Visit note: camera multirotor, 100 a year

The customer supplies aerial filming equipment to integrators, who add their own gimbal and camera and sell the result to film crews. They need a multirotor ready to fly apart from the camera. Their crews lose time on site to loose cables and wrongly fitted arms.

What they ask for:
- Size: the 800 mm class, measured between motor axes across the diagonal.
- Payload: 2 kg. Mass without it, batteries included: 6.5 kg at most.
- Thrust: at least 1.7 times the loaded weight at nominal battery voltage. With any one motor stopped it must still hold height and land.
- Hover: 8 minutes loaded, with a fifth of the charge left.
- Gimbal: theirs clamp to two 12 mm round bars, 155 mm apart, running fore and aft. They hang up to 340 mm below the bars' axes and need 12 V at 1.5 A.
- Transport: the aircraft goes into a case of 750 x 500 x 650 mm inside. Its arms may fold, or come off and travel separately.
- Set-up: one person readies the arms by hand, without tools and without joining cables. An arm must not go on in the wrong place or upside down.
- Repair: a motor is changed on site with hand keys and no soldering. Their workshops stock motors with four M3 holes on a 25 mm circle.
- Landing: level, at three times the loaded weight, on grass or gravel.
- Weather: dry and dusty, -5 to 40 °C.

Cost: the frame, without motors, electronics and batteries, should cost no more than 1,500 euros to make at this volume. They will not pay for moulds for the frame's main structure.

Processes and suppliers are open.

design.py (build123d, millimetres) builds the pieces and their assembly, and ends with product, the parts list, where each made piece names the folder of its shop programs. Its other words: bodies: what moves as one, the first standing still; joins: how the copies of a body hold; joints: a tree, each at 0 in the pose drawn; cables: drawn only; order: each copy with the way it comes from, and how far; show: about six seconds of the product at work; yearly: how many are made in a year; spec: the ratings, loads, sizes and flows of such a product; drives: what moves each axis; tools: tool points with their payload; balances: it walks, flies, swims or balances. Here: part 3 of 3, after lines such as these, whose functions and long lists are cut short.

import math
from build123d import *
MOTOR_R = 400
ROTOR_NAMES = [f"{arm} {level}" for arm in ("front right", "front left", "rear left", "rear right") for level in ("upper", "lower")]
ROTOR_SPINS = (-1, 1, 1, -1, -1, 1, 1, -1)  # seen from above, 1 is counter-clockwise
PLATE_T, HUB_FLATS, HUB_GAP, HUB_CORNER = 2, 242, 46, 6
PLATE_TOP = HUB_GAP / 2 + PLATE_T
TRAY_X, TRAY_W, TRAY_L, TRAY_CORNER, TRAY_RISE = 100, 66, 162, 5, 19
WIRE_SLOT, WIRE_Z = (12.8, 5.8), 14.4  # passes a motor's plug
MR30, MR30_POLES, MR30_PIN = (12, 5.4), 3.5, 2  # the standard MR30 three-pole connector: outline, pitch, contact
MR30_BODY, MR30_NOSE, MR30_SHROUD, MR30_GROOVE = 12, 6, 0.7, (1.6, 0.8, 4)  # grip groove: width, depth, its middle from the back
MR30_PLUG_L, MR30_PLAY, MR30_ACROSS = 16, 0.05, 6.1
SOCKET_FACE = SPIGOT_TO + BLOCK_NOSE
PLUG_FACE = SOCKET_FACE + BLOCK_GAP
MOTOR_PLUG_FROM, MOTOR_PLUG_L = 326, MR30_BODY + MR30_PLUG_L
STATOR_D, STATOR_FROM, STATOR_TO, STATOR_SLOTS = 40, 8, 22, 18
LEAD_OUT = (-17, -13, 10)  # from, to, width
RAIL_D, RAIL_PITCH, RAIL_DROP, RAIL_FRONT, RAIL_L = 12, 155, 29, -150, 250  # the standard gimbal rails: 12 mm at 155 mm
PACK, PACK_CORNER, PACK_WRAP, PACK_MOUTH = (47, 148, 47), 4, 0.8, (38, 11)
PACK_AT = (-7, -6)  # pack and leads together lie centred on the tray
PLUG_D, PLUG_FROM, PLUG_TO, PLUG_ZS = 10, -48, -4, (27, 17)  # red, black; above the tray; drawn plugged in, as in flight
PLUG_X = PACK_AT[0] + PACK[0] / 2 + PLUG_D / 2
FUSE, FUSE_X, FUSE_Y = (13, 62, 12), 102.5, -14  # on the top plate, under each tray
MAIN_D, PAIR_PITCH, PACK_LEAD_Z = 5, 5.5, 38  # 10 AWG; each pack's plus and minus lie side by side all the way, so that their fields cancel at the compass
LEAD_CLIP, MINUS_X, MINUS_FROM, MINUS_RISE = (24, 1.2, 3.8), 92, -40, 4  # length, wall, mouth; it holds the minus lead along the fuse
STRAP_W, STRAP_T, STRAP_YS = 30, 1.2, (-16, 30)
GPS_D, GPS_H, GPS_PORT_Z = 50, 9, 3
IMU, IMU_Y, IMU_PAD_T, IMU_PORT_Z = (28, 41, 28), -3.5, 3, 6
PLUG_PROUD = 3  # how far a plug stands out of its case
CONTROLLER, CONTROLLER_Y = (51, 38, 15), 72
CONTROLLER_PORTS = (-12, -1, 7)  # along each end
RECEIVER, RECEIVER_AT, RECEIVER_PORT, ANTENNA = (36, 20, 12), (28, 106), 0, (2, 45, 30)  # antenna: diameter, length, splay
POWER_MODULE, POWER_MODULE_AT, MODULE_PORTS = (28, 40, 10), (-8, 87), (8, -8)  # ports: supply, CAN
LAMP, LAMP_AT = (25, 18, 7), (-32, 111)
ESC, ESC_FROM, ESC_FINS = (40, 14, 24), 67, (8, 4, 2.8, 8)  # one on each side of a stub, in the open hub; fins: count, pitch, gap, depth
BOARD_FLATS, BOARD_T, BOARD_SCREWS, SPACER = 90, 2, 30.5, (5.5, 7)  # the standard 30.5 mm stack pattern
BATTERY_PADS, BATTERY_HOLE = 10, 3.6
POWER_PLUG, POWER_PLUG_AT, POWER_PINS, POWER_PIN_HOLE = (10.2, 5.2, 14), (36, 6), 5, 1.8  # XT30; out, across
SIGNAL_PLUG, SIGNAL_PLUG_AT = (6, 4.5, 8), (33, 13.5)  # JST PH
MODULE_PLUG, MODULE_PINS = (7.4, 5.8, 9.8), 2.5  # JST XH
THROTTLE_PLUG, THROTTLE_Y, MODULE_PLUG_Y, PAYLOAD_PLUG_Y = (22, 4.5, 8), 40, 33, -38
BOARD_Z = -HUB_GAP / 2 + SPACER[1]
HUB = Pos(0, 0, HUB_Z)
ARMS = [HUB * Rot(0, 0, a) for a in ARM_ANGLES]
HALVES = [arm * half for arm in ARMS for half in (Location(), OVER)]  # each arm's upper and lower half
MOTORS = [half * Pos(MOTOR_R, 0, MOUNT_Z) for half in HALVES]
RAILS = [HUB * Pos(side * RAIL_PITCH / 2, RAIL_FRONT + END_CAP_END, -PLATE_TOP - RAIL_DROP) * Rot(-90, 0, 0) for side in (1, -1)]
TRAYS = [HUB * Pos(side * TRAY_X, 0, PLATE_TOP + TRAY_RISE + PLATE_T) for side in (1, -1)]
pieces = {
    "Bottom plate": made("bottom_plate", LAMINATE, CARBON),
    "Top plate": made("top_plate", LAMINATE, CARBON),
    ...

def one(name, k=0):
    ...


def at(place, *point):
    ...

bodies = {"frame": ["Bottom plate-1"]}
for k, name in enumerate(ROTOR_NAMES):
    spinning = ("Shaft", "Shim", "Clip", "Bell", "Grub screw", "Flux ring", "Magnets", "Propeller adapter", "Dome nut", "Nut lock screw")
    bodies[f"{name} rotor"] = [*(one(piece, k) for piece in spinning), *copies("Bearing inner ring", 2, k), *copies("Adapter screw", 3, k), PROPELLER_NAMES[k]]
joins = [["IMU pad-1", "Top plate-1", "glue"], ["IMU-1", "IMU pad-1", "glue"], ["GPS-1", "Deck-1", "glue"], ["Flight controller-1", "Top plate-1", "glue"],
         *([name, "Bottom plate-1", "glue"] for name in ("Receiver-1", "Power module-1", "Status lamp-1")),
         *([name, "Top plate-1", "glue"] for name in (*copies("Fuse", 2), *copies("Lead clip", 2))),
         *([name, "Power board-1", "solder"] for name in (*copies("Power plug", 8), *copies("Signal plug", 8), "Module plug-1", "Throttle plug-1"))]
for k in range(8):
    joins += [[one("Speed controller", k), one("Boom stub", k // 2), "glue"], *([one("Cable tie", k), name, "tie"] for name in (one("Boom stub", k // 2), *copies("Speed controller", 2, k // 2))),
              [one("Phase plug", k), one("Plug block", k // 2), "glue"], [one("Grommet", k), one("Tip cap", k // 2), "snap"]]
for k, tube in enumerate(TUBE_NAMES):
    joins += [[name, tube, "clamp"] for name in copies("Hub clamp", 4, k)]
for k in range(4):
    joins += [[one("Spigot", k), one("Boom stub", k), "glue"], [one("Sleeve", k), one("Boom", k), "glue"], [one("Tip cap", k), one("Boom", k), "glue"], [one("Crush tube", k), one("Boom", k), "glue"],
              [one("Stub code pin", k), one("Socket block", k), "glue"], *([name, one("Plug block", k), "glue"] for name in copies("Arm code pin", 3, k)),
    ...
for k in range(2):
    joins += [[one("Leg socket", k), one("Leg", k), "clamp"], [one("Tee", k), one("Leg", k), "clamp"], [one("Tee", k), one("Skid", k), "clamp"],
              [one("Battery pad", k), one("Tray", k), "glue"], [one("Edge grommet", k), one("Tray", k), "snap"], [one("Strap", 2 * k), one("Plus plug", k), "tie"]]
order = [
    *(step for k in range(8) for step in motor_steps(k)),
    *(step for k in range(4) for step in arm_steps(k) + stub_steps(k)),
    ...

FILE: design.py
def lead(d, finish, *corners, place=HUB):
    """A cable through the corners, each bent to a radius of three diameters."""
    points = [Vector(at(place, *corner)) for corner in corners]
    runs = [(b - a).normalized() for a, b in zip(points, points[1:])]
    marks = [(points[0], runs[0])]
    for corner, before, after in zip(points[1:], runs, runs[1:]):
        half = math.radians(before.get_angle(after)) / 2
        reach, sag = 3 * d * math.tan(half), 3 * d * (1 / math.cos(half) - 1)
        middle = [(corner + (after - before).normalized() * sag, (before + after).normalized())] if sag > 0.5 else []
        marks += [(corner - before * reach, before), *middle, (corner + after * reach, after)]
    marks.append((points[-1], runs[-1]))
    marks = [mark for n, mark in enumerate(marks) if not n or (mark[0] - marks[n - 1][0]).length > 0.5]
    return {"d": d, "finish": finish, "through": [["frame", [round(v, 2) for v in point], [round(v, 4) for v in run]] for point, run in marks]}


# Rails and wiring
#   22.2 V (25.2 V full), 168 A peak: two 5000 mAh packs in parallel (175 A each), each through XT150 plugs, a 100 A fuse and 10 AWG leads to the power board's slots.
#     Pulling the plugs cuts all drives. Up to the fuse the leads touch only rubber; their braid against the top plate's edges is drawn as a black skin
#     They go down through a window that the fuse and plugs also pass, so the top plate lifts off over them once the fuses are peeled off and the clips emptied.
#     There is no stop button: the pilot disarms by radio. The packs have no cut-out of their own, which would drop the aircraft:
#     the power module reads their voltage, and the flight controller warns at 21 V and lands at 19.8 V.
#     Eight motors, 21 A peak each: power board, XT30, 16 AWG, a 40 A speed controller, three 16 AWG phases, MR30 at the arm joint, MR30 behind the tip cap, winding.
#     The phases lie in waves in the boom, which pay out only for a motor change, until its plug is out of the cap.
#   5 V, 1.5 A: the power board's first regulator behind a 2 A fuse, through the throttle cable to the flight controller's servo rail and on to the receiver.
#   12 V, 1.5 A: the power board's second regulator behind a 2 A fuse, to its payload socket.
#   5 V CAN, 3 A: the power module, fed with 22.2 V through a 2 A fuse on the power board; it reaches the flight controller, and through that the IMU, GPS and status lamp.
#   Throttle: flight controller, ten-way cable, power board, one two-way lead to each speed controller. There are no brakes, encoders or fans.
#   Each kind of two-way lead has its own series of plug, and fits no socket of another kind: JST PH for throttle, XH for the power module's 22.2 V, VH for the payload's 12 V.
WIRE_D, SIGNAL_D, BUS_D = 2.4, 1.4, 3
WAVE_FROM, WAVE_PITCH, WAVE_CORNER, WAVES = 222, 16, 30, 5
ESC_LEAD_YS, ESC_LEAD_Z, PHASE_TURNS, PHASE_LANE = (17.2, 19.8, 22.4), 10.6, (50, 47, 44), 4  # a speed controller's leads pass over and under the inner clamp's ear
RED_WIRE, BLACK_WIRE, GREY_WIRE = "red rubber", "black rubber", "dark grey rubber"
BOARD_TOP = BOARD_Z + BOARD_T
TRAY_TOP = PLATE_TOP + TRAY_RISE + PLATE_T
cables = []
for k, half in enumerate(HALVES):
    arm, side = ARMS[k // 2], (-1) ** k
    feeds = [(WIRE_D, finish, POWER_PLUG_AT[0] + pin * POWER_PINS / 2, POWER_PLUG_AT[1], POWER_PLUG[2]) for pin, finish in ((1, RED_WIRE), (-1, BLACK_WIRE))]
    for (d, finish, x, y, rise), across in zip([*feeds, (SIGNAL_D, "white rubber", *SIGNAL_PLUG_AT, SIGNAL_PLUG[2])], ESC_LEAD_YS):
        cables.append(lead(d, finish, (x, side * y, BOARD_TOP + rise), (x, side * y, ESC_LEAD_Z), (x + across - y, side * across, ESC_LEAD_Z), (ESC_FROM, side * across, ESC_LEAD_Z), place=arm))
    for phase, across, turn in zip((-1, 0, 1), ESC_LEAD_YS, PHASE_TURNS):
        pole, strand, lane, plug_end = MR30_POLES * phase, -MR30_POLES * phase, 4.4 - 3 * phase, PLUG_FACE + MR30_PLUG_L
        cables.append(lead(WIRE_D, BLACK_WIRE, (ESC_FROM, side * across, -ESC_LEAD_Z), (turn, side * across, -ESC_LEAD_Z), (turn, side * PHASE_LANE, pole),
                           (SOCKET_FACE - MR30_BODY, side * MR30_ACROSS, pole), place=arm))
        waves = [(WAVE_FROM + (n + 0.5) * WAVE_PITCH, lane, -WAVE_CORNER * (-1) ** n) for n in range(WAVES)]
        cables.append(lead(WIRE_D, BLACK_WIRE, (plug_end, MR30_ACROSS, pole), (plug_end + 2, MR30_ACROSS, pole), (WAVE_FROM - 2, lane, 3 + pole / 2), *waves,
                           (WAVE_FROM + (WAVES + 0.3) * WAVE_PITCH, lane, WIRE_Z - 1), (MOTOR_PLUG_FROM - 3, strand, WIRE_Z), (MOTOR_PLUG_FROM, strand, WIRE_Z), place=half))
        cables.append(lead(WIRE_D, BLACK_WIRE, (MOTOR_PLUG_FROM + MOTOR_PLUG_L, strand, WIRE_Z), (MOTOR_R + LEAD_OUT[0], strand, WIRE_Z), place=half))
# The main leads of each side, plus and minus: from the plugs through the tray's grommet and in between its posts, as (across the tray, y, z)
THROUGH_TRAY = {1: ([(21, -74, 32), (2, -61.5, 28)], [(22.5, -69.5, 37.5), (-2, -61.5, 33)]), -1: ([(27.5, -74, 32.5), (-1, -66.5, 29.5)], [(22, -71.5, 39.5), (-0.5, -59.5, 29)])}
PLUG_TURNS = {1: (-69, -62.5), -1: (-70.5, -64)}  # where they turn down
# From the fuse down through a window of the top plate, and in over the speed controllers' leads to the board
WINDOW_TURNS, UNDER_PLATE, LEAD_Z = (29, 28), ((77, 38.5), (76.5, 32.5)), 17
fuse_z, fuse_from, fuse_to, minus_z = PLATE_TOP + FUSE[2] / 2, FUSE_Y - FUSE[1] / 2, FUSE_Y + FUSE[1] / 2, PLATE_TOP + MINUS_RISE


def from_plug(side, n):
    x, z = side * TRAY_X, TRAY_TOP + PLUG_ZS[n]
    return [(x + PLUG_X, PLUG_FROM, z), (x + PLUG_X, PLUG_TURNS[side][n], z), *((x + across, y, height) for across, y, height in THROUGH_TRAY[side][n])]


def to_board(side, n, x, z):
    (under_x, under_y), slot = UNDER_PLATE[n], (side * BATTERY_PADS / 2, (-1) ** n * BATTERY_PADS / 2)
    return [(side * x, WINDOW_TURNS[n], z), (side * under_x, under_y, LEAD_Z), (*slot, LEAD_Z), (*slot, BOARD_TOP)]


for side, tray in zip((1, -1), TRAYS):
    back, x = PACK_AT[1] + PACK[1] / 2, PLUG_X - 6 * MAIN_D - 0.6
    for n, finish in enumerate((RED_WIRE, BLACK_WIRE)):
        start, along = PACK_LEAD_Z - n * PAIR_PITCH, (sum(PLUG_ZS) + (-1) ** n * PAIR_PITCH) / 2
        cables.append(lead(MAIN_D, finish, (x, back - PACK_WRAP, start), (x, back + 15.5, start), (PLUG_X, back + 15.5, start), (PLUG_X, STRAP_YS[1] + 16, along),
                           (PLUG_X, PLUG_TO + 16, along), (PLUG_X, PLUG_TO + 3, PLUG_ZS[n]), (PLUG_X, PLUG_TO, PLUG_ZS[n]), place=tray))
    cables.append(lead(MAIN_D, BLACK_WIRE, *from_plug(side, 0), (side * FUSE_X, fuse_from - 2, fuse_z), (side * FUSE_X, fuse_from, fuse_z)))
    cables.append(lead(MAIN_D, BLACK_WIRE, (side * FUSE_X, fuse_to, fuse_z), *to_board(side, 0, FUSE_X, fuse_z)))
    cables.append(lead(MAIN_D, BLACK_WIRE, *from_plug(side, 1), (side * MINUS_X, MINUS_FROM, minus_z), *to_board(side, 1, MINUS_X, minus_z)))
port_x, port_z, port_ys = CONTROLLER[0] / 2 + PLUG_PROUD, PLATE_TOP + CONTROLLER[2] / 2, [CONTROLLER_Y + y for y in CONTROLLER_PORTS]
floor, rise_x, over_z, gps_z, imu_z = -HUB_GAP / 2, 40, 14.3, PLATE_TOP + HUB_GAP + PLATE_T + GPS_PORT_Z, PLATE_TOP + IMU_PAD_T + IMU_PORT_Z
module_y, module_z, module_xs = POWER_MODULE_AT[1] - POWER_MODULE[1] / 2 - PLUG_PROUD, floor + POWER_MODULE[2] / 2, [POWER_MODULE_AT[0] + x for x in MODULE_PORTS]
receiver_x, receiver_z, lamp_z = RECEIVER_AT[0] + RECEIVER_PORT, floor + RECEIVER[2] / 2, -PLATE_TOP - LAMP[2] / 2


def to_controller(side, port):
    """Over a speed controller, up through a window of the top plate and into an end of the flight controller."""
    return [(side * rise_x, port_ys[port], over_z), (side * rise_x, port_ys[port], port_z), (side * port_x, port_ys[port], port_z)]


cables += [
    lead(BUS_D, GREY_WIRE, (0, -GPS_D / 2 - PLUG_PROUD, gps_z), (0, -40, gps_z), (-8, -52, 55), (-2, -60, 29), (46, -56, 29), (46, port_ys[0], port_z), (port_x, port_ys[0], port_z)),
    lead(BUS_D, GREY_WIRE, (0, IMU_Y - IMU[1] / 2 - PLUG_PROUD, imu_z), (0, -41, imu_z), (-46, -41, 29), (-46, port_ys[0], port_z), (-port_x, port_ys[0], port_z)),
    lead(BUS_D, BLACK_WIRE, (0, THROTTLE_Y, BOARD_TOP + THROTTLE_PLUG[2]), (0, THROTTLE_Y, over_z), (20, port_ys[1], over_z), *to_controller(1, 1)),
    lead(BUS_D, BLACK_WIRE, (receiver_x, RECEIVER_AT[1] - RECEIVER[1] / 2 - PLUG_PROUD, receiver_z), (receiver_x, port_ys[2], receiver_z), *to_controller(1, 2)),
    lead(BUS_D, GREY_WIRE, (module_xs[1], module_y, module_z), (module_xs[1], 53, module_z), (module_xs[1], 55, over_z), *to_controller(-1, 1)),
    lead(BUS_D, GREY_WIRE, (LAMP_AT[0], LAMP_AT[1] - LAMP[1] / 2 - PLUG_PROUD, lamp_z), (LAMP_AT[0], 84, lamp_z), (LAMP_AT[0], 82, -12), *to_controller(-1, 2)),
]
for x, finish in ((-1, RED_WIRE), (1, BLACK_WIRE)):
    pin = (x * MODULE_PINS / 2, MODULE_PLUG_Y)
    cables.append(lead(SIGNAL_D, finish, (*pin, BOARD_TOP + MODULE_PLUG[2]), (*pin, 2), (x - 8, 42, -2), (module_xs[0] + x, 57, module_z), (module_xs[0] + x, module_y, module_z)))

# A rotor hovers at about 4,000 rpm, and at 4,600 with the payload; full throttle on full packs is about 6,900 rpm, 28 N and the peak current.
KV, RATED_AMPS, PEAK_AMPS, TOP_RPM = 330, 15, 21, 7000
TORQUE_CONSTANT = 60 / (2 * math.pi * KV)


def spinning_through(*stages):
    return [{"move": {name: 360 * sum(stage(k) for stage in stages[:n + 1]) for k, name in enumerate(ROTOR_NAMES)}, "seconds": 1.5, "steady": n > 0} for n in range(len(stages))]


product = {
    "name": "Coaxial X8 carbon multirotor",
    "yearly": 100,
    "pieces": pieces,
    "bodies": bodies,
    "joins": joins,
    "joints": [{"name": name, "type": "hinge", "on": "frame", "moves": f"{name} rotor", "at": at(MOTORS[k], 0, 0, STATOR_TO / 2), "axis": [0, 0, ROTOR_SPINS[k]]} for k, name in enumerate(ROTOR_NAMES)],
    "drives": [{"joint": name, "by": [one("Stator", k), one("Magnets", k)], "rated": round(RATED_AMPS * TORQUE_CONSTANT, 2), "peak": round(PEAK_AMPS * TORQUE_CONSTANT, 2), "speed": TOP_RPM * 6, "brake": False}
               for k, name in enumerate(ROTOR_NAMES)],
    "tools": [{"on": one("Rail", k), "at": at(rail, 0, 0, -RAIL_FRONT), "payload_kg": 1} for k, rail in enumerate(RAILS)],
    "balances": True,
    "cables": cables,
    "order": order,
    "show": spinning_through(
        lambda k: 1,  # arming
        lambda k: 4,  # hover
        lambda k: 4 + ROTOR_SPINS[k],  # yaw: one hand runs faster
        lambda k: 5 if k >= 4 else 3,  # pitch forward: the rear pairs run faster
    ),
    "spec": {"grams": 6100, "volts": 22.2, "mates": [["Front motor plate-1", "PCD 25"]]},  # the mass is an estimate, with packs and without payload
}
